**Hand-over after the visit: a talking, coughing hat**

The customer is a small comedy video studio with its own workshop. They want one animatronic hat, one a year at most, and will assemble and maintain it themselves. It is a mouth on a cap, worn under a knit beanie. It speaks stored lines and coughs visible fog.

**Wearing it**
- The performer's head is 547 mm round.
- Everything on the head goes under a knit that stretches to 210 mm across and 175 mm above the brim.
- Mass on the head: 500 g at most, without the knit.

**The mouth**
- The knit forms the lips and puts 50 g on each.
- At its middle the mouth opens at least 45 mm and shuts to 5 mm or less. Either move takes no more than 0.25 s, so that it keeps up with speech.
- People will poke it. A finger between the lips must come to no harm.

**Speech and fog**
- They load new lines from a laptop themselves.
- The performer starts each cough by hand, out of the camera's view. Letting go must end the heating, if there is any, even when the electronics have failed. One main switch stops everything.
- At least 50 puffs of two seconds per fill, refilled without taking the knit off.
- No flame, and no heat felt through the cap.

**Power and surroundings**
- One hour of filming per charge, with those 50 puffs in it.
- About 50 W average electrical power during a cough.
- Indoors. No product standard was named.

**Money**
- 350 euros for materials, bought parts and outside work. Their own hours don't count. They will not pay for tooling.

How it is made, and by whom, is open.

## Design

## What a cough and a syllable ask for

The knit's 50 g acts 42 mm ahead of the hinge: 0.05 × 9.81 × 42 = 21 N mm. A 15 g jaw adds 3, so each jaw needs about 24 N mm. That is little; speed, room and head mass are harder.

Vaporising glycerin takes roughly 1,500 J/g. Two seconds at 40 W is 80 J, or about 0.05 g per puff. Fifty puffs need about 2.7 g.

## Four choices that set the layout

| Choice | Taken | Alternative | Why it loses |
|---|---|---|---|
| Jaw drive | one servo, two links | a servo per jaw | 57 g more takes the head from 420 to 477 g of 500, and buys a second servo |
| Heater's battery | in a hand unit | on the head | pack and fuse holder add 84 g: 504 g |
| Fog source | on the head, under the deck | in the hand, with a hose | the outlet's 185 mm² over 1.2 m holds 0.22 l, a lag of 0.3 s at 0.7 l/s, and fog condenses on the way |
| Frame | flat plywood pieces | printed nylon | a 153 mm deck is costly to print; the price aim keeps printing for hollow shapes |

## A flat deck on a round cap

A felt cap of 90 mm radius carries four ribs and a 5 mm deck, whose top is 94.2 mm above the brim. The cap's crown rises into the deck's 26 mm hole; it is 24 mm across at the deck's underside. Jaws, servo and speaker stand on top. Boards and fog generator use the wedge-shaped space below, between the ribs. The servo's battery sinks 13 mm through a notch, which steadies it and lowers the top.

The deck is cut straight 60.5 mm ahead of the centre. With the mouth open, the lower lip dips about 4 mm below the deck's top; the flap clears the cut edge by 0.5 mm.

## One horn, two lips

The horn sweeps 65°. The upper jaw moves from 36.6° up to 1.5° up, the lower from 12.7° down to 24.5° up.

The upper link cannot hook straight into its lug. It would be 42.6 mm long, but with the mouth shut, crank to hinge plus the lug's lever is only 23.4 + 12.1 = 35.5 mm. A wire eye raises the pivot to 15.9 mm from the hinge. Both lugs stay alike, and both links stay at least 35° from dead centre.

| Drive | Needed | Available |
|---|---|---|
| Horn | at most about 30 N mm steady: 2 jaws × 24 N mm × 0.6° of jaw per degree of horn | 330 N mm rated, 1 N m stall |
| Links | 24 / (15.5 × sin 40°) = 2.4 N | yield near 6 N |
| Servo screws at stall | 1,000 / 48 = 21 N per bracket | two M3 screws each |

The servo brings its own reducer, output bearing and position sensor. The jaws turn on 3 mm steel pins, pressed into the posts and free in plywood ears.

The links are deliberately weak. At stall the servo could push 1,000 / 7.6 = 130 N. A 1 mm wire loaded 3.8 mm off its axis reaches 235 MPa near 6 N, which is 1.4 to 2.1 N at the lower lip. Hard-drawn wire can hold two or three times that, still far below 130 N.

## Fog, leaks and flame

A fan blows over a weir into a basin. Nothing pierces the basin below the weir, so with the head upright, liquid below the weir's top stays away from fan and cap. Only about 1 ml fits below that level; the wadding alone must hold the rest of a fill. Whether it does, and how far a full basin may lean, is to be tested; if it spills, the weir must be higher. A glass-fibre wick runs through the coil into two pockets of wadding that hold 3 ml. A syringe fills them through the 22 × 8.4 mm nozzle in the mouth.

The coil is 13 turns of 0.3 mm stainless wire, 2 ohm. Straight from 11.1 V it would take 62 W; pulsing brings it to 40 W. Its resistance tells the controller its temperature, which is held under 300 °C. A steel liner shields the nylon floor, and 2 mm of air separates floor and cap.

The trigger's contact carries the heater's 5.5 A itself, so letting go cuts it whatever the controller does. A 121 °C thermal fuse backs this up, but too slowly for a dry coil, so flame is not yet ruled out.

## What each piece is made of

With one hat, nothing is tooled.

| Pieces | Material | Process and what it asks |
|---|---|---|
| Cap; sweatband | felt; fabric | both cut and sewn; the band is eased in |
| Deck, posts, brackets, flaps, ears, lugs, battery shelf | plywood 5 mm | laser; tabs in slots, holes drilled |
| Ribs, battery collar | plywood 9 mm | the same |
| Hand unit's lid | plywood 3 mm | laser, countersunk |
| Links, link lever | mild steel S235 wire 1 mm | bent, 1 mm centreline radius; the lever's eye 1.1 mm |
| Shield tray, hand box, fog duct, nozzle | PA12 | powder printing; open sides, duct sealed inside |
| Duct lid, fan guard, coil liner | stainless 304 | laser; liner folded |
| Coil; its tray | stainless 316; PTFE | wound; cut and drilled |
| Shield (circuit board) | FR4 | etched and soldered |
| Lip tape, mounting pads | fabric | laser |

Bought: servo and horn, plain speaker, fan, controller, 16 MB sound board with a 3 W amplifier, batteries, switches, plugs and fasteners.

## No lead across a jaw hinge

Every powered part except the hand unit sits on the frame, so no lead crosses a jaw hinge. Plugs face outward at the tray's edge. A clip takes the pull of the 1.2 m hand lead before its plug does.

## Building and opening it

Ribs, battery seat and posts go on the deck first, then the servo on its brackets. Jaws come in from the front, pins from outside, links from the right. The cap is glued on below. Fog unit and board tray then slide in from outside, on two screws each.

For service, a pin driven on through frees a jaw. Speaker and batteries pull off hook and loop. The duct lid's silicone bead peels off for cleaning.

## Against the brief

| Target | Verdict |
|---|---|
| Head 547 mm | met: 2π × 87 = 547 |
| Under 210 across, 175 high | met: about 190 at the lead loops, 155 at the open upper lip |
| Head mass 500 g | estimated 420 g; to be weighed |
| Opens 45 mm, shuts to 5 mm | met: about 54, and 2.4 over the tape |
| 0.25 s with 50 g per lip | 65 / 350 = 0.19 s at rated speed; to be tested with the knit |
| Finger safe | to be tested; the links give first |
| Lines loaded by laptop | met: USB sockets behind windows in the tray |
| Started by hand; letting go ends heating | met: the trigger is in the hand unit, and its contact is in the heater's supply |
| One main switch | met: it stops servo (whose own battery passes a transistor that is on only while the 11.1 V is), fan, heater and boards, and with them the speaker's amplifier, which is on the sound board. A speaker with its own cell and amplifier would stay on |
| 50 visible puffs, refilled in place | 3.8 g / 0.053 g gives about 70; to be tested |
| No flame, no heat felt | flame: missed until the heater has its second cut-off (see below); heat felt: to be tested |
| One hour | to be tested: heater pack 9.4 Wh against at most about 7.3 (puffs 1.1, fan 1.2, boards 1.1, speaker 3.9 if it plays at its full 3 W throughout); servo pack 2 Ah allows 2 A average |
| 50 W average | about 49 W estimated, with the speaker at full power; to be tested. A stalled servo briefly adds more |
| 350 euros | not costed; one servo, laser-cut plywood, wire links and no tooling serve it, but materials, bought parts and outside work must be priced before release |

Weak spots still open: the wire eye bends under a sideways knock of about 5 N and is bent back by hand; as people will poke the mouth, it needs thicker wire or a guard. Each ear has only 1.9 mm of plywood beside its pin, because the lower hinge lies 3.8 mm above the deck; the poke that it withstands must be worked out, and the hinge raised for a wider ear if that is too little. The thermal fuse is too slow to keep a dry coil from glowing; only controller, trigger and main switch do that. This last one is the gravest: before release, the heater needs a second cut-off that works even if the controller or its transistor fails. Until that has passed a test on a dry wick, off the head and with the transistor bridged, nobody wears the hat with the coil connected. Still to be worked out are what senses an overheated coil without the controller, and a second switch that is fast enough: at 62 W the coil's 0.11 g of wire gains some 1,000 °C a second once dry, and over a quarter more from a full pack's 12.6 V. The model doesn't have this cut-off yet.

design.py (build123d, millimetres) builds the pieces and their assembly, and ends with product, the parts list, where each made piece names the folder of its shop programs. Its other words: bodies: what moves as one, the first standing still; joins: how the copies of a body hold; joints: a tree, each at 0 in the pose drawn; holds_by: the pair that keeps a setting, or hand, or load; loops: pins that close a linkage; cables: drawn only; order: each copy with the way it comes from, and how far; show: about six seconds of the product at work; stands: false if it is held, hung or bolted down; mounted: what a wall, door or bench holds; yearly: how many are made in a year; spec: the ratings, loads, sizes and flows of such a product; drives: what moves each axis; tools: tool points with their payload. Part 1 of 2:

FILE: design.py
"""A plywood mouth with one servo, a speaker and a fog generator, on a felt cap.

A hand unit on a lead holds the heater's pack, the main switch and the trigger.
x runs along the jaw hinges toward the speaker, the mouth faces -y, and the cap's rim lies on z = 0.
"""

import math

from build123d import *


# Stock and fits
PLY = 5
THICK_PLY = 9
SLOT_PLAY = 0.2  # of a slot over its glued tab
LEAD_IN = 0.5  # chamfer on the tabs
M3_CLEAR = 3.4
PRINT_PLAY = 0.3
SMALL_CLEAR, WOOD_PILOT, NYLON_PILOT = 2.4, 1.5, 1.8  # for the 2.2 mm tapping screws

# Cap
CAP_R = 90
CAP_T = 2
BAND_H, BAND_T = 25, 1  # sweatband

# Deck and ribs. From here on, heights are measured from the deck's top.
DECK_Z = 94.2
DECK_R = 76.5
DECK_HOLE = 26
DECK_FRONT = -60.5  # cut straight across, so that the lower jaw can drop
RIB_ANGLES = (0, 90, 180, 270)
RIB_OUT = 64
RIB_IN = 32
RIB_TABS = (44.3, 57.2)
RIB_TAB = 6.4
RIB_SIDE = THICK_PLY / 2 + PRINT_PLAY  # from a rib's middle to the printed wall beside it
DUCT_DROP, TRAY_DROP, RIB_PILOT_L = 4.5, 13.5, 8.5  # pilots in a rib's end, below its top edge
FOOT_T, FOOT_H, FOOT_REACH = 2, 7.4, 3.7  # the feet that are screwed there

# Hinge posts
POST_X = 52  # inner face
POST_W, POST_H, POST_R = 19, 44.5, 6.5
POST_TAB = 12
HINGE_Y = -38.5
UPPER_Z, LOWER_Z = 36.5, 3.8
PIN_D, PIN_L = 3, 10
PIN_SEAT, PIN_BEARING = 2.9, 3.2  # a pin is pressed flush into its post and runs in the ear; driven on through, it frees the jaw

# Jaws. "Along" is forward from a flap's back edge, "over" is up from its top.
UPPER_OPEN, LOWER_OPEN = 36.6, -12.7
FLAP_W, FLAP_SIDE, FLAP_LIP = 102, 25, 44
HINGE_OFF = 1.6  # the hinge line lies this far ahead of the back edge and outside the flap
EAR_R, EAR_L, EAR_LAP = 3.5, 8, 3  # an ear fills its notch and laps on to the flap's outer face
EAR_X = POST_X - 0.3  # its outer face
LUG_X = -32.3  # its face toward the servo
LUG_ALONG, LUG_W, LUG_OVER = 13.6, 12.4, 3.2
LUG_TAB = 8
TAPE_W, TAPE_T, TAPE_SPAN, TAPE_IN = 10, 1, 56, 1.5  # hook tape that takes the knit lips

# Servo: standard size, ear holes on 48 x 10, 25-tooth spline
SERVO_L, SERVO_W, SERVO_H = 40.5, 20, 37
SERVO_Y, SERVO_Z = 0.5, 27  # middle of the case
SERVO_X = -42  # where its ears bear on the brackets
SERVO_UP = 7.6  # case beyond the ears
SERVO_EARS, SERVO_EAR_W, SERVO_EAR_T = 53, 18.5, 2.5
SERVO_PITCH = (48, 10)
SERVO_HOLE, SERVO_SLIT = 4.4, 2.6
SERVO_LEAD_X = -66
COLLAR_D, COLLAR_H = 13, 4.1
SPLINE_D, SPLINE_TEETH, SPLINE_TOOTH = 5.9, 25, 0.3
SPLINE_FROM, SPLINE_TO = 6, 13.5  # from the ears
BRACKET_REACH, BRACKET_H = 33, 36.5
BRACKET_TOE, BRACKET_TAB, BRACKET_TAB_AT = 6, 12, 20
BRACKET_PLAY = 0.25
WASHER_D, WASHER_BORE, WASHER_T = 7, 3.2, 0.5

# Horn
HORN_X, HORN_Y = -30, -12
HORN_REACH, HORN_W, HORN_T, HORN_TIP_R = 22.3, 12, 3, 5.5
HORN_LEAN = 15  # behind upright, with the mouth open
HORN_SWEEP = 65  # servo commands 135 (open) to 70 (shut)
HORN_UPPER_HOLES = (11.4, 15.2, 19)
HORN_LOWER_HOLES = (7.6, 13.3, 17.1)
HORN_CRANK = (4, 7.5)  # drilled behind the upper arm's middle, so that the link is square to it near the open end of the stroke
HUB_D, HUB_H = 9, 2

# Paperclip links: they are bent to set the lips, and give before the servo can pinch a finger
WIRE_D, WIRE_HOLE, WIRE_BEND = 1, 1.2, 1
LINK_END_X = SERVO_X + SERVO_UP + 1  # each is a staple, whose rear leg ends just short of the servo's case
KEEPER_D, KEEPER_L, KEEPER_PLAY, KEEPER_TAIL = 3, 2, 0.2, 0.5  # pushed on its front leg
# A paperclip eye is set in the upper lug's hole, which by itself reaches dead centre after 14 of the horn's 65 degrees
LEVER_ALONG, LEVER_OVER, LEVER_PITCH, LEVER_FOOT = 5.5, 17, 1.1, 4.5
LEVER_R = (WIRE_HOLE + WIRE_D) / 2
LEVER_X = LUG_X + PLY + WIRE_BEND  # its front leg
LEVER_SPAN = (LUG_ALONG - LEVER_ALONG, LEVER_OVER - LUG_OVER)  # from the lug's hole to the eye
LEVER_LEAN = math.degrees(math.atan2(*LEVER_SPAN) - math.asin(LEVER_R / math.hypot(*LEVER_SPAN)))
LEVER_WRAP = 540 - LEVER_LEAN
LEVER_HEEL = (LEVER_X - LEVER_PITCH * LEVER_WRAP / 360, LEVER_R - LEVER_ALONG)  # where its rear leg stands in the flap

# Speaker, with its angled 3.5 mm jack plug
SPEAKER_AT = (52.3, 0.5)
SPEAKER_W, SPEAKER_TOP, SPEAKER_R = 46, 44, 5
GRILLE_HOLE, GRILLE_PITCH, GRILLE_RINGS = 2, 3.6, 4
JACK_X, JACK_Z = 39, 37
JACK_D, JACK_L = 3.5, 14
PLUG_W, PLUG_T, BOOT_D, BOOT_L = 10, 3, 5, 11
AUDIO_OUT, AUDIO_TURN = 5.5, 50  # the lead leaves the boot's side, turned down
PAD_W, PAD_T = 20, 1  # a self-adhesive pair of hook and loop
SPEAKER_PADS = (-11, 11)

# Battery for the servo: four AA cells, two by two; its lead is soldered to the snap studs
BATTERY_AT = (-45.4, 55)
BATTERY_W, BATTERY_H, BATTERY_R = 30, 52, 6.5
STUD_PITCH, STUD_Y, STUD_H, STUD_DS = 12.7, 8.8, 2.8, (5.8, 8.6)
BATTERY_PLAY = 0.2
BATTERY_VOLTS = 4.8
BATTERY_Z = -PLY - THICK_PLY + PAD_T
SEAT_X, SEAT_Y = (-55, -21), (31, 66)  # collar and shelf under the deck
COLLAR_END, COLLAR_IN, SHELF_IN, SEAT_R = 57, 42.5, 51, 3
SEAT_DOWELS, DOWEL_L, DOWEL_HOLE = ((-25.5, 50), (-44, 35.5)), 18, 3.1  # through deck, collar and shelf
BATTERY_PAD_AT = (-43, 54)
LEAD_SLOT_AT, LEAD_SLOT = (-56, 27), (10, 5)  # passes the servo's plug

# Shield and its tray, in the rear right quarter under the deck. Bearings count from its middle toward the battery, depths from the deck's underside
SHIELD_AZIMUTH = 45
BAY_IN, BAY_WALL, BAY_DEPTH, BAY_CLEAR = 36, 1.2, 18.7, 1  # the tray; its floor keeps this clear of the cap
SHIELD_GAP, SHIELD_IN, SHIELD_OUT, SHIELD_T, SHIELD_CORNER = 8.5, 48, 74.8, 1.6, 1
SHIELD_SIDE = RIB_SIDE + BAY_WALL + PRINT_PLAY
SHIELD_SCREWS, BOSS_D = ((-36.5, 71), (0, 56), (36.5, 71)), 5.5  # bearing and radius
HEADER, HEADER_PIN, HEADER_HOLE, HEADER_BACK, HEADER_REACH = 2.54, 0.64, 1, 1.5, 6  # angled: its body lies this far ahead of its legs
CONTROLLER_AT, CONTROLLER = (15, 57.8), (33, 18, 1.6)
SOUND_AT, SOUND = (-15, 57.5), (33, 22, 1.6)
CONTROLLER_ROWS, SOUND_ROWS = (3.8, 6 * HEADER, 8), (-4.1, 7 * HEADER, 4)  # ahead of the module's middle, between the rows, pins in a row
USB, USB_WINDOW, SOUND_USB_Y = (5, 7.5, 2.6), 16, -2
SPEAKER_OUT, SPEAKER_OUT_Y = (5, 3, 2.6), 6
HEATER_SOCKET_AT, FAN_SOCKET_AT, LEAD_SOCKET_AT = (-27, 74.5), (-14.5, 77), (-2, 74.5)  # their mouths, which all face outward
HEADERS_AT, SERVO_PLUG_L = ((15, 64.8), (29, 64.8)), 14  # servo, battery
XT30, MR30 = (2, 5, 10.2), (3, 3.5, 13.4)  # poles, pitch, width
POWER_H, POWER_L, POWER_WALL, POWER_DEPTH, POWER_GRIP = 5.2, 9, 0.6, 6, 11
POWER_PINS, POWER_PIN, POWER_HOLE = 13.1, 1.6, 1.9  # behind the mouth, across, their holes
PH_SOCKET, PH_PINS, PH_PITCH, PH_DEPTH, PH_GRIP = (7.6, 6, 4.8), 6.25, 2, 5, 2.5  # JST PH
PLUG_GRIP, PLUG_ROOM = 0.04, 0.5  # of a plug in its socket, and round it in the tray's wall
LEAD_D, CORE_D = 5, 1.6  # the hand unit's lead, and its three cores
CLIP_AT, CLIP_DROP, CLIP_PLATE, CLIP_BOSS, CLIP_PILOT = 8.5, 25, 2, 8, 2.8
CLIP_W, CLIP_T, CLIP_BEND, CLIP_HOLE, CLIP_SCREW_X, CLIP_END = 10, 1.2, 1, 4.4, 10.5, 15.5
CLIP_LEGS = 2 * CLIP_T + 0.2

# Fog generator, in the front right quarter; its x points away from the cap's axis, its z = 0 is the deck's underside
FOG_AZIMUTH = -25
OUTLET_AT, OUTLET = (35, -28.2), (22, 8.4)  # on the deck, behind the jaws
NOZZLE_WALL, NOZZLE_RISE, SADDLE_L, SADDLE_T = 1, 8, 27, 1.5
DUCT_WALL, DUCT_CLEAR, DUCT_CORNER, LID_T, LID_PEG = 1.5, 2, 2, 0.8, 2  # its floor keeps this clear of the cap
DUCT_SIDE, DUCT_SHOULDER, DUCT_RIB_X = -28, 50, 48  # its front wall, where that turns toward the outlet, and where the rear one meets the rib
WEIR_X, WEIR_Z = 64, -17  # the air comes in over it, and liquid stays behind it
FOG_FACE, FOG_AXIS = 69.5, -15
ARM_FROM, ARM_TO, ARM_T = (33, -45.5), 8, 2.4  # on the deck: the arm that reaches the front rib
PORT_W, PORT_H, PORT_Z = 3, 4, -9  # for the heater's two leads, on the weir's dry side
TRAY_FROM, TRAY_L, TRAY_W, TRAY_T, TRAY_Z = 61, 6, 19, 1.5, -12.7
TERMINAL_X, TERMINAL_HOLE = 64, 2.2
COIL_X, COIL_R, COIL_WIRE, COIL_TURNS, COIL_PITCH = 58.5, 2.15, 0.3, 13, 0.8  # 2 ohm in stainless 316, whose resistance tells its temperature
COIL_HOOK_R, COIL_HOOK = 1.25, 2
WICK_D, WICK_L = 4.5, 40  # soft: the coil squeezes it
WADDING_FROM = 50  # the two pockets beside the coil hold 3 ml, some seventy puffs; a syringe fills them through the nozzle
LINER_TILT, LINER_BED, LINER_X = 37, 0.2, (-11.5, 6)  # it lies between coil and floor, on a flat bed
LINER_W, LINER_H, LINER_T, LINER_BEND = 26, 4.4, 0.5, 0.5
CUTOUT, CUTOUT_AT, CUTOUT_LEADS = (8, 7.5, 3.4), (53, 1.5), 3  # under the lid, in the coil's hot stream; its leads go round the coil's rear end
FAN_S, FAN_T, FAN_P, FAN_HOLE, FAN_BOSS = 30, 7, 24, 2.8, 5
FAN_BORE, FAN_HUB, FAN_BLADES, FAN_STRUTS, FAN_STRUT = 28, 15, 7, 3, 1.4
GUARD_T, GUARD_RINGS, GUARD_SLOT, GUARD_SPOKE = 0.8, (4.4, 8.4, 12.4), 3, 1.2

# Hand unit; it lies on the floor behind the cap, and its lead of 1.2 m is drawn short
HAND_AT, HAND_TURN = (101, 61), -46
HAND_L, HAND_W, HAND_H, HAND_R, HAND_EDGE = 86, 48, 29, 6, 2.5
HAND_WALL, HAND_TOP, HAND_LID = 1.6, 2, 3
HAND_MIDDLE = 15.5  # height of the lead and the charging socket
LID_SCREWS, LID_BOSS, LID_PILOT, LID_CLEAR, LID_SINK = ((-28, 19.6), (22, -19.6)), 6.4, 2, 2.7, 5.2
VOLTS, PACK, PACK_AT = 11.1, (58, 30, 22), (-10.5, -5.5)  # three lithium cells
FUSE, FUSE_X, FUSE_Z, FUSE_HEAD = (18, 9.4, 14), 7, 9, (11, 3.8, 3)  # holder of a mini blade fuse
CHARGE_X, CHARGE_RIM, CHARGE_THREAD, CHARGE_BODY, CHARGE_BORE = -14, (10, 2), (8, 8), (6.5, 13), (5.7, 9)  # across and long; 5.5 x 2.1 plug
ROCKER_AT, ROCKER_RIM, ROCKER_CUT, ROCKER_DEPTH, ROCKER_TILT = (29.5, 12.5), (21, 15, 2), (19.2, 13), 12.5, 10
ROCKER_TABS, ROCKER_TAB = (0, 7), (0.8, 4.8, 7.5)
TRIGGER_AT, TRIGGER_BARREL, TRIGGER_HEAD, TRIGGER_BUTTON, TRIGGER_TRAVEL = (30.5, -8.5), (16, 10), (18, 2), (12, 2.8), 2.5  # flush, so that nothing leans on it
TRIGGER_DEPTH, TRIGGER_TABS, TRIGGER_TAB = 16, (-4, 4), (0.5, 2.8, 5)
BUSH_Y, BUSH_HOLE, BUSH_FLATS, BUSH_NECK, BUSH_HEAD, BUSH_TAIL = 14.5, 10, 9, 2.1, (13, 5.6), 8.4

# Standard fasteners: thread, length, head across, head high
SERVO_SCREW = (3, 12, 5.7, 1.65)
HORN_SCREW = (3, 6, 5.6, 2.4)
TERMINAL_SCREW = (2, 6, 4, 1.6)
SHORT_SCREW = (2.2, 6.5, 4.2, 1.8)
RIB_SCREW = (2.2, 9.5, 4.2, 1.8)
FAN_SCREW = (2.2, 13, 4.2, 1.8)
CLIP_SCREW = (3.5, 9.5, 6.6, 2.9)
LID_SCREW = (2.5, 10, 5, 1.25)
M3_NUT, M2_NUT, CHARGE_NUT, TRIGGER_NUT = (3, 5.5, 2.4), (2, 4, 1.6), (8, 13, 4), (16, 18, 3)  # thread, across flats, high
LOCK_COLLAR = (5.2, 4)  # of the nylon-insert nut: across, high

ON_BASE = (Align.CENTER, Align.CENTER, Align.MIN)
HANGING = (Align.CENTER, Align.CENTER, Align.MAX)
AHEAD = (Align.MIN, Align.CENTER, Align.MIN)
BEHIND = (Align.MAX, Align.CENTER, Align.MIN)
FROM_EDGE = (Align.CENTER, Align.MIN)


def sin(degrees):
    return math.sin(math.radians(degrees))


def cos(degrees):
    return math.cos(math.radians(degrees))


def upright(x, y, z):
    """The place of a flat piece that stands across the hinge line: its own x points back, its y up."""
    return Location(Plane((x, y, z), x_dir=(0, 1, 0), z_dir=(1, 0, 0)))


def point(place, x=0, y=0, z=0):
    return (place * Pos(x, y, z)).position


def way(place, x, y, z):
    return point(place, x, y, z) - point(place)


def polar(bearing, radius=0):
    """A place on the shield, with its x pointing outward."""
    return Rot(0, 0, 90 - bearing) * Pos(radius, 0)


# Places
DECK = Pos(0, 0, DECK_Z)
UNDER_DECK = DECK * Pos(0, 0, -PLY)
CAP_DROP = DECK_Z - PLY  # from the deck's underside to the cap's centre
UPPER_JAW = DECK * Pos(0, HINGE_Y, UPPER_Z) * Rot(-UPPER_OPEN, 0, 0)
LOWER_JAW = DECK * Pos(0, HINGE_Y, LOWER_Z) * Rot(-LOWER_OPEN, 0, 0)
UPPER_FLAP = UPPER_JAW * Pos(0, HINGE_OFF, -HINGE_OFF - PLY)
LOWER_FLAP = LOWER_JAW * Pos(0, HINGE_OFF, HINGE_OFF)
SERVO = DECK * upright(SERVO_X, HORN_Y, SERVO_Z)
HORN = DECK * upright(HORN_X, HORN_Y, SERVO_Z) * Rot(0, 0, -HORN_LEAN)
SPEAKER = DECK * Pos(*SPEAKER_AT, PAD_T)
JACK = DECK * Pos(JACK_X, SPEAKER_AT[1] + SPEAKER_W / 2, JACK_Z) * Rot(-90, 0, 0)
BATTERY = DECK * Pos(*BATTERY_AT, BATTERY_Z)
BAY = UNDER_DECK * Rot(0, 0, SHIELD_AZIMUTH - 90) * Rot(0, 180, 0)
SHIELD = BAY * Pos(0, 0, SHIELD_GAP)
SHIELD_FACE = SHIELD * Pos(0, 0, SHIELD_T)
HEATER_SOCKET, FAN_SOCKET, LEAD_SOCKET = (SHIELD_FACE * polar(*at) for at in (HEATER_SOCKET_AT, FAN_SOCKET_AT, LEAD_SOCKET_AT))
HEADERS = [SHIELD_FACE * polar(*at) for at in HEADERS_AT]
CONTROLLER_PLACE, SOUND_PLACE = (SHIELD * polar(*at) * Rot(180, 0, 0) for at in (CONTROLLER_AT, SOUND_AT))
CLIP_SEAT = polar(CLIP_AT, DECK_R) * upright(0, 0, CLIP_DROP)
CLIP = BAY * CLIP_SEAT
FOG = UNDER_DECK * Rot(0, 0, FOG_AZIMUTH)
ON_DECK = Rot(0, 0, -FOG_AZIMUTH)  # the deck's axes, seen from the fog generator
FAN = FOG * upright(FOG_FACE, 0, FOG_AXIS)
NOZZLE = DECK * Pos(*OUTLET_AT)
TERMINAL_Y = COIL_TURNS * COIL_PITCH / 2 + COIL_HOOK_R
TERMINALS = [FOG * Pos(TERMINAL_X, side * TERMINAL_Y, TRAY_Z) for side in (1, -1)]
COIL_Z = TRAY_Z + TRAY_T + M2_NUT[2] + COIL_WIRE / 2 + COIL_R
COIL = FOG * Pos(COIL_X, 0, COIL_Z) * Rot(-90, 0, 0)
LINER_SEAT = Pos(0, 0, -CAP_DROP) * Rot(0, LINER_TILT, 0) * Pos(0, 0, CAP_R + DUCT_CLEAR + DUCT_WALL + LINER_BED)
CUTOUT_PLACE = FOG * Pos(*CUTOUT_AT, -LID_T) * Rot(0, 0, 90)
FAN_CORNERS = [((WEIR_X + FOG_FACE) / 2, side * FAN_P / 2) for side in (-1, 1)]
HAND = Pos(*HAND_AT) * Rot(0, 0, HAND_TURN)
ROCKER, TRIGGER = HAND * Pos(*ROCKER_AT, HAND_H), HAND * Pos(*TRIGGER_AT, HAND_H)
CHARGE_SEAT = Pos(CHARGE_X, HAND_W / 2, HAND_MIDDLE) * Rot(-90, 0, 0)
BUSH_SEAT = Pos(-HAND_L / 2, BUSH_Y, HAND_MIDDLE) * Rot(0, -90, 0)
PACK_PLACE = HAND * Pos(*PACK_AT, HAND_H - HAND_TOP - PAD_T)
FUSE_PLACE = HAND * Pos(FUSE_X, HAND_W / 2 - HAND_WALL - FUSE[1] / 2, FUSE_Z)
SERVO_BOLTS = [(SERVO_Y + i * SERVO_PITCH[0] / 2, SERVO_Z + k * SERVO_PITCH[1] / 2) for i in (-1, 1) for k in (-1, 1)]

# The four pivots of the links, each in its link's plane
UPPER_LINK_X = LEVER_X + WIRE_D / 2 + WIRE_BEND
LOWER_LINK_X = HORN_X + HORN_T + WIRE_BEND
UPPER_CRANK = point(HORN, *HORN_CRANK, UPPER_LINK_X - HORN_X)
LOWER_CRANK = point(HORN, 0, -HORN_LOWER_HOLES[0], LOWER_LINK_X - HORN_X)
UPPER_LEVER = point(UPPER_FLAP, UPPER_LINK_X, -LEVER_ALONG, PLY + LEVER_OVER)
LOWER_LEVER = point(LOWER_FLAP, LOWER_LINK_X, -LUG_ALONG, PLY + LUG_OVER)
UPPER_LINK = Location(Plane(UPPER_CRANK, x_dir=UPPER_LEVER - UPPER_CRANK, z_dir=(1, 0, 0)))
LOWER_LINK = Location(Plane(LOWER_CRANK, x_dir=LOWER_LEVER - LOWER_CRANK, z_dir=(1, 0, 0)))
UPPER_KEEPER_X, LOWER_KEEPER_X = LEVER_HEEL[0] - WIRE_D / 2 - KEEPER_PLAY - KEEPER_L, LUG_X - KEEPER_PLAY - KEEPER_L


# ---------------------------------------------------------------- cap


def dome_zone(radius, thickness, height):
    with BuildPart() as zone:
        with BuildSketch(Plane.XZ):
            Circle(radius)
            Circle(radius - thickness, mode=Mode.SUBTRACT)
            Rectangle(radius, height, align=Align.MIN, mode=Mode.INTERSECT)
        revolve(axis=Axis.Z)
    return zone.part


def cap_room(clear, centre):
    """The ball that the cap and a clearance round it take up."""
    with BuildPart() as room:
        with Locations(Pos(0, 0, centre) * Rot(90, 0, 0)):
            Sphere(CAP_R + clear)
    return room.part


def make_cap():
    return dome_zone(CAP_R, CAP_T, CAP_R)


def make_sweatband():
    return dome_zone(CAP_R - CAP_T, BAND_T, BAND_H)


# ---------------------------------------------------------------- plywood frame


def tab(width):
    """A tab that hangs from the origin through one sheet, with its lead-in."""
    with BuildSketch() as outline:
        Rectangle(width, PLY, align=(Align.CENTER, Align.MAX))
        chamfer(outline.vertices().group_by(Axis.Y)[0], LEAD_IN)
    return outline.sketch


def battery_notch():
    """The battery's room, open toward the back."""
    with BuildSketch() as notch:
        with Locations((BATTERY_AT[0], BATTERY_AT[1] - BATTERY_W / 2 - BATTERY_PLAY)):
            RectangleRounded(BATTERY_W + 2 * BATTERY_PLAY, 2 * BATTERY_W, BATTERY_R + BATTERY_PLAY, align=FROM_EDGE)
    return notch.sketch


def make_deck():
    notch = battery_notch()
    with BuildPart() as deck:
        with BuildSketch():
            Circle(DECK_R)
            Circle(DECK_HOLE / 2, mode=Mode.SUBTRACT)
            with Locations((0, DECK_FRONT)):
                Rectangle(2 * DECK_R, DECK_R, align=(Align.CENTER, Align.MAX), mode=Mode.SUBTRACT)
            add(notch, mode=Mode.SUBTRACT)
            for radius in RIB_TABS:
                with PolarLocations(radius, len(RIB_ANGLES)):
                    Rectangle(RIB_TAB + SLOT_PLAY, THICK_PLY + SLOT_PLAY, mode=Mode.SUBTRACT)
            with Locations(*[(side * (POST_X + PLY / 2), HINGE_Y) for side in (-1, 1)]):
                Rectangle(PLY + SLOT_PLAY, POST_TAB + SLOT_PLAY, mode=Mode.SUBTRACT)
            with Locations(*[(SERVO_X + PLY / 2, SERVO_Y + side * BRACKET_TAB_AT) for side in (-1, 1)]):
                Rectangle(PLY + SLOT_PLAY, BRACKET_TAB + SLOT_PLAY, mode=Mode.SUBTRACT)
            with Locations(LEAD_SLOT_AT):
                SlotOverall(*LEAD_SLOT, mode=Mode.SUBTRACT)
            with Locations(OUTLET_AT):
                Rectangle(*(size + 2 * NOZZLE_WALL + PRINT_PLAY for size in OUTLET), mode=Mode.SUBTRACT)
            with Locations(*SEAT_DOWELS):
                Circle(DOWEL_HOLE / 2, mode=Mode.SUBTRACT)
        extrude(amount=PLY)
    return deck.part


def make_rib():
    tenon = tab(RIB_TAB)
    with BuildPart() as rib:
        with BuildSketch():
            with Locations((RIB_IN, 0)):
                Rectangle(RIB_OUT - RIB_IN, RIB_OUT, align=(Align.MIN, Align.MAX))
            with Locations((0, -CAP_DROP)):
                Circle(CAP_R, mode=Mode.SUBTRACT)
            with Locations(*[Pos(radius, 0) * Rot(0, 0, 180) for radius in RIB_TABS]):
                add(tenon)
        extrude(amount=THICK_PLY)
        with Locations(*[upright(RIB_OUT, -drop, THICK_PLY / 2) for drop in (DUCT_DROP, TRAY_DROP)]):
            Hole(WOOD_PILOT / 2, RIB_PILOT_L)
    return rib.part


def make_post():
    tenon = tab(POST_TAB)
    with BuildPart() as post:
        with BuildSketch() as outline:
            Rectangle(POST_W, POST_H, align=FROM_EDGE)
            fillet(outline.vertices().group_by(Axis.Y)[-1], POST_R)
            add(tenon)
        extrude(amount=PLY)
        with Locations((0, UPPER_Z, PLY), (0, LOWER_Z, PLY)):
            Hole(PIN_SEAT / 2)
    return post.part


def make_servo_bracket():
    tenon = tab(BRACKET_TAB)
    with BuildPart() as bracket:
        with BuildSketch() as outline:
            with Locations((BRACKET_TOE, 0)):
                Rectangle(BRACKET_REACH - BRACKET_TOE, BRACKET_H, align=Align.MIN)
            fillet(outline.vertices().group_by(Axis.Y)[-1].sort_by(Axis.X)[-1], POST_R)
            with Locations((0, SERVO_Z)):
                Rectangle(SERVO_L + 2 * BRACKET_PLAY, SERVO_W + 2 * BRACKET_PLAY, mode=Mode.SUBTRACT)
            with Locations((BRACKET_TAB_AT, 0)):
                add(tenon)
        extrude(amount=PLY)
        with Locations(*[(SERVO_PITCH[0] / 2, SERVO_Z + k * SERVO_PITCH[1] / 2, PLY) for k in (-1, 1)]):
            Hole(M3_CLEAR / 2)
    return bracket.part


def battery_seat(back, inside):
    """The outline that collar and shelf share, cut back at the inside to clear the cap."""
    with BuildSketch() as seat:
        with Locations((SEAT_X[0], SEAT_Y[0])):
            RectangleRounded(SEAT_X[1] - SEAT_X[0], back - SEAT_Y[0], SEAT_R, align=Align.MIN)
        Circle(inside, mode=Mode.SUBTRACT)
        with Locations(*SEAT_DOWELS):
            Circle(DOWEL_HOLE / 2, mode=Mode.SUBTRACT)
    return seat.sketch


def make_battery_collar():
    seat, notch = battery_seat(COLLAR_END, COLLAR_IN), battery_notch()
    with BuildPart() as collar:
        with BuildSketch():
            add(seat)
            add(notch, mode=Mode.SUBTRACT)
        extrude(amount=THICK_PLY)
    return collar.part


def make_battery_shelf():
    seat = battery_seat(SEAT_Y[1], SHELF_IN)
    with BuildPart() as shelf:
        extrude(seat, amount=PLY)
    return shelf.part


def make_mounting_pad():
    with BuildPart() as pad:
        with BuildSketch():
            RectangleRounded(PAD_W, PAD_W, SEAT_R)
        extrude(amount=PAD_T)
    return pad.part


# ---------------------------------------------------------------- jaws and linkage

LIP_R = ((FLAP_W / 2) ** 2 + (FLAP_LIP - FLAP_SIDE) ** 2) / (2 * (FLAP_LIP - FLAP_SIDE))


def jaw_flap():
    half = FLAP_W / 2
    with BuildPart() as flap:
        with BuildSketch():
            with BuildLine():
                Polyline((-half, -FLAP_SIDE), (-half, 0), (half, 0), (half, -FLAP_SIDE))
                ThreePointArc((half, -FLAP_SIDE), (0, -FLAP_LIP), (-half, -FLAP_SIDE))
            make_face()
            with Locations((-half, 0), (half, 0)):
                Rectangle(2 * (half - EAR_X + PLY), 2 * EAR_L, mode=Mode.SUBTRACT)
            with Locations((LUG_X + PLY / 2, -LUG_ALONG)):
                Rectangle(PLY + SLOT_PLAY, LUG_TAB + SLOT_PLAY, mode=Mode.SUBTRACT)
        extrude(amount=PLY)
    return flap.part


def make_upper_flap():
    blank = jaw_flap()
    with BuildPart() as flap:
        add(blank)
        with Locations((*LEVER_HEEL, PLY)):
            Hole(WIRE_HOLE / 2)
    return flap.part


def make_lower_flap():
    return jaw_flap()


def make_hinge_ear():
    front, inner = HINGE_OFF - EAR_L, HINGE_OFF + PLY
    with BuildPart() as ear:
        with BuildSketch():
            Circle(EAR_R)
            Polygon((EAR_R, 0), (HINGE_OFF, inner), (front, inner), (front, HINGE_OFF), (front - EAR_LAP, HINGE_OFF), (front - EAR_LAP, 0),
                    (-EAR_R * sin(20), -EAR_R * cos(20)), align=None)
        extrude(amount=PLY)
        Hole(PIN_BEARING / 2)
    return ear.part


def make_lug():
    tenon = tab(LUG_TAB)
    with BuildPart() as lug:
        with BuildSketch():
            with Locations((0, LUG_OVER)):
                Circle(LUG_W / 2)
            split(bisect_by=Plane.XZ.offset(-LUG_OVER), keep=Keep.BOTTOM)
            Rectangle(LUG_W, LUG_OVER, align=FROM_EDGE)
            add(tenon)
        extrude(amount=PLY)
        with Locations((0, LUG_OVER, PLY)):
            Hole(WIRE_HOLE / 2)
    return lug.part


def make_lip_tape():
    with BuildPart() as tape:
        with BuildSketch():
            with Locations((0, LIP_R - FLAP_LIP)):
                Circle(LIP_R - TAPE_IN)
                Circle(LIP_R - TAPE_IN - TAPE_W, mode=Mode.SUBTRACT)
            Rectangle(TAPE_SPAN, FLAP_LIP, align=(Align.CENTER, Align.MAX), mode=Mode.INTERSECT)
        extrude(amount=TAPE_T)
    return tape.part


def wire_along(path, diameter):
    with BuildPart() as wire:
        with BuildSketch(Plane(path @ 0, z_dir=path % 0)):
            Circle(diameter / 2)
        sweep(path=path)
    return wire.part


def lever_leg_paths():
    """In the upper flap's axes: the leg from the lug's hole up to the eye, and the one from the eye down into the flap."""
    foot, eye_z = (-LUG_ALONG, PLY + LUG_OVER), PLY + LEVER_OVER
    with BuildLine() as front:
        FilletPolyline((LUG_X, *foot), (LEVER_X, *foot), (LEVER_X, -LEVER_ALONG - LEVER_R * cos(LEVER_LEAN), eye_z + LEVER_R * sin(LEVER_LEAN)), radius=WIRE_BEND)
    with BuildLine() as rear:
        Line((*LEVER_HEEL, eye_z), (*LEVER_HEEL, PLY - LEVER_FOOT))
    return front.wire(), rear.wire()


def make_link_lever():
    legs = [wire_along(path, WIRE_D) for path in lever_leg_paths()]
    with BuildPart() as lever:
        with Locations(upright((LEVER_X + LEVER_HEEL[0]) / 2, -LEVER_ALONG, PLY + LEVER_OVER)):
            Cylinder(LEVER_R + WIRE_D / 2 + 0.02, LEVER_X - LEVER_HEEL[0] + WIRE_D + 0.04)  # the eye's turn and a half, as a plain ring
            Hole(WIRE_HOLE / 2 - 0.02)
        add(legs)
    return lever.part


def link_path(length, link_x, keeper_x):
    """A staple along x: one leg goes through the horn at the origin, the other through the jaw's eye and its keeper."""
    with BuildLine() as path:
        FilletPolyline((0, 0, LINK_END_X - link_x), (0, 0, 0), (length, 0, 0), (length, 0, keeper_x - KEEPER_TAIL - link_x), radius=WIRE_BEND)
    return path.wire()


def upper_link_path():
    return link_path((UPPER_LEVER - UPPER_CRANK).length, UPPER_LINK_X, UPPER_KEEPER_X)


def lower_link_path():
    return link_path((LOWER_LEVER - LOWER_CRANK).length, LOWER_LINK_X, LOWER_KEEPER_X)


def make_link_keeper():
    with BuildPart() as keeper:
        Cylinder(KEEPER_D / 2, KEEPER_L, align=ON_BASE)
        fillet(keeper.edges(), 0.3)
        Hole(WIRE_D / 2 - PLUG_GRIP)
    return keeper.part


def make_upper_link():
    return wire_along(upper_link_path(), WIRE_D)


def make_lower_link():
    return wire_along(lower_link_path(), WIRE_D)


# ---------------------------------------------------------------- servo


def spline(play=0.0):
    """The section of the 25-tooth spline."""
    with BuildSketch() as section:
        step = 180 / SPLINE_TEETH
        radii = [SPLINE_D / 2 + play - SPLINE_TOOTH * (k % 2) for k in range(2 * SPLINE_TEETH)]
        Polygon(*[(r * cos(k * step), r * sin(k * step)) for k, r in enumerate(radii)], align=None)
    return section.sketch


def make_servo_case():
    middle = SERVO_Y - HORN_Y
    with BuildPart() as case:
        with Locations((middle, 0, SERVO_UP)):
            Box(SERVO_L, SERVO_W, SERVO_H, align=HANGING)
        with BuildSketch():
            with Locations((middle, 0)):
                Rectangle(SERVO_EARS, SERVO_EAR_W)
                with GridLocations(*SERVO_PITCH, 2, 2):
                    Circle(SERVO_HOLE / 2, mode=Mode.SUBTRACT)
                with GridLocations(SERVO_EARS, SERVO_PITCH[1], 2, 2):
                    Rectangle(SERVO_EARS - SERVO_PITCH[0], SERVO_SLIT, mode=Mode.SUBTRACT)
        extrude(amount=-SERVO_EAR_T)
        with Locations((0, 0, SERVO_UP)):
            Cylinder(COLLAR_D / 2, COLLAR_H, align=ON_BASE)
        with Locations((0, 0, SERVO_UP + COLLAR_H)):
            CounterBoreHole(SPLINE_D / 2 + 0.03, HUB_D / 2 + 0.3, HUB_H, SERVO_UP + COLLAR_H - SPLINE_FROM + 0.05)
        with Locations((middle + SERVO_L / 2, 0, SERVO_LEAD_X - SERVO_X)):
            Box(2, 6, 4)  # the lead's grommet
    return case.part


def make_servo_output():
    teeth, foot = spline(), HORN_X - SERVO_X - HUB_H
    with BuildPart() as output:
        with Locations((0, 0, SPLINE_FROM)):
            Cylinder(SPLINE_D / 2, foot - SPLINE_FROM, align=ON_BASE)
        with BuildSketch(Plane.XY.offset(foot)):
            add(teeth)
        extrude(amount=SPLINE_TO - foot)
        with Locations((0, 0, SPLINE_TO)):
            Hole(HORN_SCREW[0] / 2, HORN_SCREW[1])
    return output.part


def make_horn():
    socket = spline(0.02)
    with BuildPart() as horn:
        with BuildSketch():
            RectangleRounded(HORN_W, 2 * HORN_REACH, HORN_TIP_R)
            with Locations(*[(0, r) for r in HORN_UPPER_HOLES], *[(0, -r) for r in HORN_LOWER_HOLES], HORN_CRANK):
                Circle(WIRE_HOLE / 2, mode=Mode.SUBTRACT)
        extrude(amount=HORN_T)
        Cylinder(HUB_D / 2, HUB_H, align=HANGING)
        with BuildSketch(Plane.XY.offset(SERVO_X + SPLINE_TO - HORN_X)):
            add(socket)
        extrude(amount=-HORN_T - HUB_H, mode=Mode.SUBTRACT)
        Hole(HORN_SCREW[0] / 2 + 0.1)
    return horn.part


# ---------------------------------------------------------------- speaker and battery


def make_speaker():
    height = SPEAKER_TOP - PAD_T
    with BuildPart() as speaker:
        with BuildSketch():
            RectangleRounded(SPEAKER_W, SPEAKER_W, SPEAKER_R)
        extrude(amount=height)
        with BuildSketch(Plane.YZ.offset(SPEAKER_W / 2)):  # grille
            with Locations((0, height / 2)):
                Circle(GRILLE_HOLE / 2)
                for ring in range(1, GRILLE_RINGS + 1):
                    with PolarLocations(ring * GRILLE_PITCH, 6 * ring):
                        Circle(GRILLE_HOLE / 2)
        extrude(amount=-2, mode=Mode.SUBTRACT)
        with Locations(Pos(JACK_X - SPEAKER_AT[0], SPEAKER_W / 2, JACK_Z - PAD_T) * Rot(-90, 0, 0)):
            Hole(JACK_D / 2, JACK_L + 1)
    return speaker.part


def make_audio_plug():
    with BuildPart() as plug:
        Box(PLUG_W, PLUG_W, PLUG_T, align=ON_BASE)
        Cylinder(BOOT_D / 2, PLUG_T + BOOT_L, align=ON_BASE)
        Cylinder(JACK_D / 2, JACK_L, align=HANGING)
        chamfer(plug.edges().group_by(Axis.Z)[0], 0.8)
    return plug.part


def make_battery():
    with BuildPart() as battery:
        with BuildSketch():
            RectangleRounded(BATTERY_W, BATTERY_W, BATTERY_R)
        extrude(amount=BATTERY_H)
        for side, diameter in zip((-1, 1), STUD_DS):
            with Locations((side * STUD_PITCH / 2, STUD_Y, BATTERY_H)):
                Cylinder(diameter / 2, STUD_H, align=ON_BASE)
    return battery.part


# ---------------------------------------------------------------- boards and plugs


def quarter(inside, outside, side):
    """The ring's part that lies between two ribs, and keeps a distance from their middles."""
    with BuildSketch() as plan:
        Circle(outside)
        Circle(inside, mode=Mode.SUBTRACT)
        with Locations(Pos(0, side / sin(45)) * Rot(0, 0, 45)):
            Rectangle(outside, outside, align=Align.MIN, mode=Mode.INTERSECT)
        fillet(plan.vertices(), SHIELD_CORNER)
    return plan.sketch


def make_shield():
    plan = quarter(SHIELD_IN, SHIELD_OUT, SHIELD_SIDE)
    with BuildPart() as shield:
        with BuildSketch():
            add(plan)
            with Locations(*[polar(*at) for at in SHIELD_SCREWS]):
                Circle(SMALL_CLEAR / 2, mode=Mode.SUBTRACT)
            for at, (poles, pitch, _) in ((HEATER_SOCKET_AT, XT30), (LEAD_SOCKET_AT, MR30)):
                with Locations(polar(*at) * Pos(-POWER_PINS, 0)):
                    with GridLocations(0, pitch, 1, poles):
                        Circle(POWER_HOLE / 2, mode=Mode.SUBTRACT)
            with Locations(*[polar(*at) for at in HEADERS_AT]):
                with GridLocations(0, HEADER, 1, 3):
                    Circle(HEADER_HOLE / 2, mode=Mode.SUBTRACT)
        extrude(amount=SHIELD_T)
    return shield.part


def make_shield_tray():
    """It closes the boards in against the deck; its z points down at the cap."""
    face = SHIELD_GAP + SHIELD_T
    outer, inner = quarter(BAY_IN, DECK_R, RIB_SIDE), quarter(BAY_IN + BAY_WALL, DECK_R - BAY_WALL, RIB_SIDE + BAY_WALL)
    under, floor = cap_room(BAY_CLEAR, CAP_DROP), cap_room(BAY_CLEAR + BAY_WALL, CAP_DROP)
    with BuildPart() as room:
        extrude(inner, amount=BAY_DEPTH - BAY_WALL)
        add(floor, mode=Mode.SUBTRACT)
        with Locations(*[polar(*at) * Pos(0, 0, face) for at in SHIELD_SCREWS]):
            Cylinder(BOSS_D / 2, BAY_DEPTH, align=ON_BASE, mode=Mode.SUBTRACT)
    with BuildPart() as tray:
        extrude(outer, amount=BAY_DEPTH)
        with BuildSketch(Plane(CLIP_SEAT)):  # plate for the lead's clip
            with Locations((CLIP_SCREW_X / 2, CLIP_W / 2)):
                RectangleRounded(CLIP_SCREW_X + CLIP_W, CLIP_W / 2 + CLIP_DROP - BAY_DEPTH + BAY_WALL, 1, align=(Align.CENTER, Align.MAX))
        extrude(amount=-CLIP_PLATE)
        with Locations(CLIP_SEAT * Pos(CLIP_SCREW_X, 0)):
            Cylinder(CLIP_BOSS / 2, CLIP_BOSS, align=HANGING)
            Hole(CLIP_PILOT / 2, CLIP_BOSS)
        with Locations(CLIP_SEAT * Pos(CLIP_SCREW_X, -CLIP_BOSS / 3)):  # web from its boss to the floor
            Box(CLIP_PLATE, CLIP_DROP - BAY_DEPTH - CLIP_BOSS / 3 + BAY_WALL / 2, CLIP_BOSS, align=(Align.CENTER, Align.MAX, Align.MAX))
        for side in (-1, 1):  # feet on the ribs' ends
            with BuildSketch(Plane(polar(side * 45) * upright(RIB_OUT, 0, TRAY_DROP))):
                with Locations((side * (RIB_SIDE + BAY_WALL - FOOT_REACH) / 2, 0)):
                    Rectangle(RIB_SIDE + BAY_WALL + FOOT_REACH, FOOT_H)
                Circle(SMALL_CLEAR / 2, mode=Mode.SUBTRACT)
            extrude(amount=FOOT_T)
        add([room.part, under], mode=Mode.SUBTRACT)
        with Locations(*[polar(*at) * Pos(0, 0, face) * Rot(180, 0, 0) for at in SHIELD_SCREWS]):
            Hole(NYLON_PILOT / 2, SHORT_SCREW[1] - SHIELD_T + 0.6)
        windows = [(CONTROLLER_AT, USB_WINDOW, 0, SHIELD_GAP), (SOUND_AT, USB_WINDOW, 0, SHIELD_GAP),
                   (FAN_SOCKET_AT, PH_SOCKET[1], SHIELD_GAP, face + PH_SOCKET[2]), (HEATER_SOCKET_AT, XT30[2], face, face + POWER_H),
                   (LEAD_SOCKET_AT, MR30[2], face, face + POWER_H), *[(at, 3 * HEADER, SHIELD_GAP, face + HEADER) for at in HEADERS_AT]]
        for (bearing, _), width, top, bottom in windows:
            with Locations(polar(bearing, DECK_R) * Pos(0, 0, top - PLUG_ROOM)):
                Box(5 * BAY_WALL, width + 2 * PLUG_ROOM, bottom - top + 2 * PLUG_ROOM, align=ON_BASE, mode=Mode.SUBTRACT)
    return tray.part


def module_board(size, rows, usb_y):
    """A module on its two header strips, with its micro USB socket at +x; the solder tails are left off"""
    ahead, apart, pins = rows
    with BuildPart() as module:
        with Locations((ahead, 0)):
            with GridLocations(0, apart, 1, 2):
                Box(pins * HEADER, HEADER, HEADER, align=ON_BASE)
            with GridLocations(HEADER, apart, pins, 2):
                Box(HEADER_PIN, HEADER_PIN, HEADER + size[2] + 1, align=ON_BASE)
        with Locations((0, 0, HEADER)):
            Box(*size, align=ON_BASE)
        with Locations((size[0] / 2, usb_y, HEADER + size[2])):
            Box(*USB, align=BEHIND)
            with Locations((0, 0, 0.3)):
                Box(USB[0] - 1, USB[1] - 0.6, USB[2] - 0.6, align=BEHIND, mode=Mode.SUBTRACT)
    return module.part


def make_controller():
    board = module_board(CONTROLLER, CONTROLLER_ROWS, 0)
    with BuildPart() as module:
        add(board)
        with Locations((-4, 0, HEADER + CONTROLLER[2])):
            Box(7, 7, 1, rotation=(0, 0, 45), align=ON_BASE)  # ATmega32U4
            with Locations((-9, 0)):
                Box(3.2, 5, 1, align=ON_BASE)  # 16 MHz crystal
    return module.part


def make_sound_board():
    board = module_board(SOUND, SOUND_ROWS, SOUND_USB_Y)
    with BuildPart() as module:
        add(board)
        with Locations((0, 0, HEADER + SOUND[2])):
            with Locations((3, 0)):
                Box(7, 7, 1.4, align=ON_BASE)  # decoder
            with Locations((-9, 0)):
                Box(7.5, 10, 2, align=ON_BASE)  # 16 MB of flash
            with Locations((SOUND[0] / 2, SPEAKER_OUT_Y)):
                Box(*SPEAKER_OUT, align=BEHIND)
    return module.part


def make_power_socket(poles, pitch, width):
    """An angled XT30 or MR30 board connector; its mouth lies at x = 0 and faces +x."""
    with BuildLine(Plane.XZ) as leg:
        FilletPolyline((1 - POWER_L, POWER_H / 2), (-POWER_PINS, POWER_H / 2), (-POWER_PINS, -POWER_H / 2), radius=POWER_PIN)
    pin = wire_along(leg.wire(), POWER_PIN)
    with BuildPart() as socket:
        Box(POWER_L, width, POWER_H, align=BEHIND)
        with GridLocations(0, pitch, 1, poles):
            add(pin)
        with Locations((0, 0, POWER_WALL)):
            Box(POWER_DEPTH, width - 2 * POWER_WALL, POWER_H - 2 * POWER_WALL, align=BEHIND, mode=Mode.SUBTRACT)
            with Locations((0, width / 2 - POWER_WALL)):
                Box(POWER_DEPTH, 1, 1, align=(Align.MAX, Align.MAX, Align.MIN))  # key
    return socket.part


def make_power_plug(width):
    with BuildPart() as plug:
        Box(POWER_GRIP, width, POWER_H, align=AHEAD)
        with Locations((0, 0, POWER_WALL)):
            Box(POWER_DEPTH, width - 2 * POWER_WALL + PLUG_GRIP, POWER_H - 2 * POWER_WALL, align=BEHIND)
            with Locations((0, width / 2 - POWER_WALL)):
                Box(POWER_DEPTH, 2, 1, align=BEHIND, mode=Mode.SUBTRACT)  # keyway
    return plug.part


def make_servo_header():
    with BuildPart() as header:
        with Locations((HEADER_BACK, 0)):
            Box(HEADER, 3 * HEADER, HEADER, align=AHEAD)
        with Locations((-HEADER_PIN / 2, 0, (HEADER - HEADER_PIN) / 2)):
            with GridLocations(0, HEADER, 1, 3):
                Box(HEADER_PIN / 2 + HEADER_BACK + HEADER + HEADER_REACH, HEADER_PIN, HEADER_PIN, align=AHEAD)
                Box(HEADER_PIN, HEADER_PIN, 4, align=(Align.MIN, Align.CENTER, Align.MAX))
    return header.part


def make_servo_plug():
    with BuildPart() as plug:
        Box(SERVO_PLUG_L, 3 * HEADER, HEADER, align=AHEAD)
        chamfer(plug.edges().filter_by(Axis.X).group_by(Axis.Z)[-1], 0.6)  # keyed by two bevels
        with Locations((0, 0, (HEADER - HEADER_PIN + PLUG_GRIP) / 2)):
            with GridLocations(0, HEADER, 1, 3):
                Box(HEADER_REACH + 1, HEADER_PIN - PLUG_GRIP, HEADER_PIN - PLUG_GRIP, align=AHEAD, mode=Mode.SUBTRACT)
    return plug.part


def make_fan_socket():
    _, width, height = PH_SOCKET
    with BuildPart() as socket:
        Box(*PH_SOCKET, align=BEHIND)  # its solder tails are left off
        with Locations((0, 0, 0.5)):
            Box(PH_DEPTH, width - 1, height - 1, align=BEHIND, mode=Mode.SUBTRACT)
            Box(PH_DEPTH, 1.5, height, align=BEHIND, mode=Mode.SUBTRACT)  # keyway
    return socket.part


def make_fan_plug():
    _, width, height = PH_SOCKET
    with BuildPart() as plug:
        Box(PH_GRIP, width, height, align=AHEAD)
        with Locations((0, 0, 0.5)):
            Box(PH_DEPTH, width - 1 + PLUG_GRIP, height - 1, align=BEHIND)
            Box(PH_DEPTH, 1.4, height - 0.5, align=BEHIND)  # key
    return plug.part


def make_lead_clip():
    """A nylon P-clip; the lead runs along y, and the screw is at +x."""
    loop, bend = (LEAD_D + CLIP_T) / 2, CLIP_BEND + CLIP_T / 2
    centre, upper = loop + CLIP_T / 2, CLIP_LEGS - CLIP_T / 2
    fall = math.degrees(math.asin((centre - upper - bend) / (loop + bend)))
    knee = (loop + bend) * cos(fall)
    with BuildPart() as clip:
        with BuildLine(Plane.XZ) as path:
            Line((CLIP_END, CLIP_T / 2), (0, CLIP_T / 2))
            CenterArc((0, centre), loop, -90, -270 - fall)
            CenterArc((knee, upper + bend), bend, 180 - fall, 90 + fall)
            Line((knee, upper), (CLIP_END, upper))
        with BuildSketch(Plane((CLIP_END, 0, CLIP_T / 2), x_dir=(0, 1, 0), z_dir=(-1, 0, 0))):
            Rectangle(CLIP_W, CLIP_T)
        sweep(path=path.line)
        with Locations((CLIP_SCREW_X, 0)):
            Hole(CLIP_HOLE / 2)
        fillet(clip.edges().filter_by(Axis.Z).group_by(Axis.X)[-1], 0.4 * CLIP_W)
    return clip.part

# ---------------------------------------------------------------- fog generator


def basin_plan():
    """The duct from above, without the fan's seat: round the outlet, along the rib, and across the weir."""
    nose, half = OUTLET_AT[0] - OUTLET[0] / 2 - DUCT_CORNER, OUTLET[1] / 2 + DUCT_CORNER
    on_deck = [(nose, OUTLET_AT[1] - half), (nose, OUTLET_AT[1] + half), (DUCT_RIB_X, -RIB_SIDE), (DECK_R, -RIB_SIDE)]
    with BuildSketch() as plan:
        Polygon((DECK_R, DUCT_SIDE), *[tuple(point(ON_DECK, *corner))[:2] for corner in reversed(on_deck)], (DUCT_SHOULDER, DUCT_SIDE), align=None)
        split(bisect_by=Plane.YZ.offset(WEIR_X + DUCT_WALL), keep=Keep.BOTTOM)
        fillet(plan.vertices(), DUCT_CORNER)
    return plan.sketch


def basin_room():
    plan, floor = basin_plan(), cap_room(DUCT_CLEAR + DUCT_WALL, -CAP_DROP)
    with BuildPart() as room:
        with BuildSketch(Plane.XY.offset(-LID_T)):
            add(plan)
            offset(amount=-DUCT_WALL)
        extrude(amount=-DECK_R / 2)
        add(floor, mode=Mode.SUBTRACT)
    return room.part


def duct_plan():
    plan = basin_plan()
    with BuildSketch() as whole:
        add(plan)
        with Locations((FOG_FACE, 0)):
            Rectangle(FOG_FACE - WEIR_X, FAN_S, align=(Align.MAX, Align.CENTER))
    return whole.sketch


def make_fog_duct():
    """An open basin: nothing pierces it below the weir's top."""
    plan, room, face = duct_plan(), basin_room(), Plane.YZ.offset(FOG_FACE)
    under, floor = cap_room(DUCT_CLEAR, -CAP_DROP), cap_room(DUCT_CLEAR + DUCT_WALL, -CAP_DROP)
    with BuildPart() as inlet:  # from the fan, up and over the weir
        with Locations((FOG_FACE, 0, 0)):
            Box(FOG_FACE - WEIR_X - DUCT_WALL, FAN_S - 2 * DUCT_WALL, FAN_S, align=(Align.MAX, Align.CENTER, Align.MAX))
            Box(FOG_FACE - WEIR_X + 1, FAN_S - 2 * DUCT_WALL, -WEIR_Z, align=(Align.MAX, Align.CENTER, Align.MAX))
        add(floor, mode=Mode.SUBTRACT)
        with Locations(*[(x, y, FOG_AXIS + k * FAN_P / 2) for x, y in FAN_CORNERS for k in (-1, 1)]):
            Box(FOG_FACE - WEIR_X, FAN_BOSS, FAN_BOSS, mode=Mode.SUBTRACT)
    with BuildPart() as duct:
        with BuildSketch(Plane.XY.offset(-LID_T)):
            add(plan)
        extrude(amount=-DECK_R / 2)
        with BuildSketch(Plane(ON_DECK).offset(-LID_T)):  # a foot on the side rib's end, and an arm with a foot on the front one's
            with Locations((RIB_OUT, FOOT_REACH)):
                Rectangle(FOOT_T, FOOT_REACH + RIB_SIDE + DUCT_WALL, align=(Align.MIN, Align.MAX))
            with Locations((-FOOT_REACH, -RIB_OUT)):
                Rectangle(FOOT_REACH + ARM_TO, FOOT_T, align=(Align.MIN, Align.MAX))
            heel, reach = Vector(ARM_TO, -RIB_OUT - FOOT_T / 2), Vector(*ARM_FROM)
            with Locations((heel + reach) / 2):
                SlotCenterToCenter((reach - heel).length, ARM_T, rotation=math.degrees(math.atan2((reach - heel).Y, (reach - heel).X)))
        extrude(amount=-FOOT_H)
        add([room, inlet.part], mode=Mode.SUBTRACT)
        with Locations(LINER_SEAT * Pos(LINER_X[0], 0)):  # the liner's bed
            Box(LINER_X[1] - LINER_X[0], LINER_W, 2 * DUCT_WALL, align=(Align.MIN, Align.CENTER, Align.MAX))
        with BuildSketch(Plane.XZ):  # the coil tray's post, with a lip that squares it
            with Locations((TRAY_FROM + 0.5, TRAY_Z)):
                Rectangle(TRAY_L + 0.6, -FOG_AXIS, align=(Align.MIN, Align.MAX))
            with Locations((TRAY_FROM + TRAY_L + 0.1, TRAY_Z)):
                Rectangle(1, TRAY_T, align=Align.MIN)
        extrude(amount=FAN_BOSS / 2, both=True)
        add(under, mode=Mode.SUBTRACT)
        with Locations((TERMINAL_X, 0, TRAY_Z)):
            Hole(NYLON_PILOT / 2, SHORT_SCREW[1] - TRAY_T + 0.6)
        with Locations((FOG_FACE, FAN_S / 2, PORT_Z)):
            Box(PORT_W, 3 * DUCT_WALL, PORT_H, align=(Align.MAX, Align.CENTER, Align.CENTER), mode=Mode.SUBTRACT)
        with Locations(*[ON_DECK * Rot(0, 0, angle) * upright(RIB_OUT + FOOT_T, 0, -DUCT_DROP) for angle in (0, 270)]):
            Hole(SMALL_CLEAR / 2, FOOT_T)
        with Locations(*[(x, y, -LID_T) for x, y in FAN_CORNERS]):  # pegs for the lid
            Cylinder(LID_PEG / 2, LID_T - 0.1, align=ON_BASE)
        with Locations(face):
            with Locations(*[(y, FOG_AXIS + FAN_P / 2) for _, y in FAN_CORNERS]):
                Hole(NYLON_PILOT / 2, FAN_SCREW[1] - FAN_T)
            with Locations(*[(y, FOG_AXIS - FAN_P / 2) for _, y in FAN_CORNERS]):  # pegs in the fan's lower holes
                Cone((FAN_HOLE - 0.2) / 2, (FAN_HOLE - 0.8) / 2, 4, align=ON_BASE)
    return duct.part


def make_duct_lid():
    plan = duct_plan()
    with BuildPart() as lid:
        with BuildSketch():
            add(plan)
            with Locations(ON_DECK * Pos(*OUTLET_AT)):
                RectangleRounded(*OUTLET, 0.5, mode=Mode.SUBTRACT)
            with Locations(*FAN_CORNERS):
                Circle((LID_PEG + PRINT_PLAY) / 2, mode=Mode.SUBTRACT)
        extrude(amount=LID_T)
    return lid.part


def make_wadding(side):
    """What fills the pocket on one side of the coil, slit for the wick's end."""
    room = basin_room()
    with BuildPart() as wadding:
        add(room)
        with Locations((WADDING_FROM, side * (FAN_S - DUCT_WALL), -FAN_S)):
            Box(FAN_S, FAN_S, FAN_S, align=AHEAD, mode=Mode.INTERSECT)
        with BuildSketch(Plane.XZ):
            with Locations((COIL_X, 0)):
                SlotCenterToCenter(-2 * COIL_Z, WICK_D, rotation=90)
        extrude(amount=WICK_L / 2, both=True, mode=Mode.SUBTRACT)
    return wadding.part


def make_fog_nozzle():
    """A flat elbow that turns the fog toward the mouth; its front wall is a sill that keeps the drops back."""
    width, depth = OUTLET
    front = -depth / 2 - NOZZLE_WALL
    with BuildPart() as nozzle:
        with BuildLine(Plane.YZ) as path:
            stem = Line((0, -PLY), (0, NOZZLE_RISE))
            JernArc(stem @ 1, stem % 1, -front, 90)
        with BuildSketch(Plane.YZ):
            with Locations((front, NOZZLE_RISE)):
                Circle(-2 * front)
                Rectangle(-2 * front, -2 * front, align=Align.MIN, mode=Mode.INTERSECT)
                Rectangle(-2 * front, NOZZLE_RISE + PLY, align=(Align.MIN, Align.MAX))
        extrude(amount=width / 2 + NOZZLE_WALL, both=True)
        chamfer(nozzle.edges().group_by(Axis.Z)[0], 0.3)
        Box(SADDLE_L, -2 * front, SADDLE_T, align=ON_BASE)  # saddle, glued on the deck
        with BuildSketch(Plane.XY.offset(-PLY)):
            Rectangle(width, depth)
        sweep(path=path.line, mode=Mode.SUBTRACT)
    return nozzle.part


def make_coil_tray():
    with BuildPart() as tray:
        with BuildSketch() as outline:
            with Locations((TRAY_FROM, 0)):
                Rectangle(TRAY_L, TRAY_W, align=(Align.MIN, Align.CENTER))
            chamfer(outline.vertices(), 1)
        extrude(amount=TRAY_T)
        with Locations((TERMINAL_X, TERMINAL_Y, TRAY_T), (TERMINAL_X, -TERMINAL_Y, TRAY_T)):
            Hole(TERMINAL_HOLE / 2)
        with Locations((TERMINAL_X, 0, TRAY_T)):
            Hole(SMALL_CLEAR / 2)
    return tray.part


def coil_leg_paths():
    """The leg that runs into the winding and the one that leaves it, each with a hook round its terminal."""
    end, reach, wide = COIL_TURNS * COIL_PITCH / 2, TERMINAL_X - COIL_X, 2 * COIL_HOOK_R
    with BuildLine(Plane.XZ.offset(-COIL_R)) as first:
        tail = Line((reach - COIL_HOOK, -end - wide), (reach, -end - wide))
        hook = JernArc(tail @ 1, tail % 1, COIL_HOOK_R, 180)
        Line(hook @ 1, (0, -end))
    with BuildLine(Plane.XZ.offset(-COIL_R)) as last:
        turn = JernArc((0, end), (-1, 0), COIL_HOOK_R, -180)
        leg = Line(turn @ 1, (reach, end + wide))
        hook = JernArc(leg @ 1, leg % 1, COIL_HOOK_R, -180)
        Line(hook @ 1, (reach - COIL_HOOK, end))
    return first.wire(), last.wire()


def make_heater_coil():
    legs = [wire_along(path, COIL_WIRE) for path in coil_leg_paths()]
    with BuildPart() as coil:
        Cylinder(COIL_R + COIL_WIRE / 2 - 0.01, COIL_TURNS * COIL_PITCH + COIL_WIRE)  # the winding, as a plain ring
        add(legs)
        Cylinder(COIL_R - COIL_WIRE / 2 + 0.01, WICK_L, mode=Mode.SUBTRACT)
    return coil.part


def make_wick():
    with BuildPart() as wick:
        Cylinder(WICK_D / 2, WICK_L)
    return wick.part


def make_coil_liner():
    with BuildPart() as liner:
        with BuildSketch(Plane.YZ.offset(LINER_X[0])) as section:
            Rectangle(LINER_W, LINER_H, align=FROM_EDGE)
            fillet(section.vertices().group_by(Axis.Y)[0], LINER_BEND + LINER_T)
            with Locations((0, LINER_T)):
                RectangleRounded(LINER_W - 2 * LINER_T, 2 * LINER_H, LINER_BEND, align=FROM_EDGE, mode=Mode.SUBTRACT)
        extrude(amount=LINER_X[1] - LINER_X[0])
    return liner.part


def make_cutout():
    with BuildPart() as cutout:
        Box(*CUTOUT, align=HANGING)
        fillet(cutout.edges().filter_by(Axis.X).group_by(Axis.Z)[0], 1)
        with Locations((CUTOUT[0] / 2, 0, -CUTOUT[2] / 2)):
            with GridLocations(0, CUTOUT_LEADS, 1, 2):
                Cylinder(0.4, 2, rotation=(0, 90, 0))  # the roots of its two leads
    return cutout.part


def fan_outline():
    with BuildSketch() as outline:
        RectangleRounded(FAN_S, FAN_S, 2.5)
        with GridLocations(FAN_P, FAN_P, 2, 2):
            Circle(FAN_HOLE / 2, mode=Mode.SUBTRACT)
    return outline.sketch


def make_fan_frame():
    outline = fan_outline()
    with BuildPart() as frame:
        extrude(outline, amount=FAN_T)
        Hole(FAN_BORE / 2)
        Cylinder(FAN_HUB / 2, FAN_STRUT, align=ON_BASE)
        with PolarLocations((FAN_BORE + FAN_HUB) / 4, FAN_STRUTS):
            Box((FAN_BORE - FAN_HUB) / 2 + 1, 2.5, FAN_STRUT, align=ON_BASE)
        Cylinder(1, FAN_T - 2, align=ON_BASE)  # bearing
    return frame.part
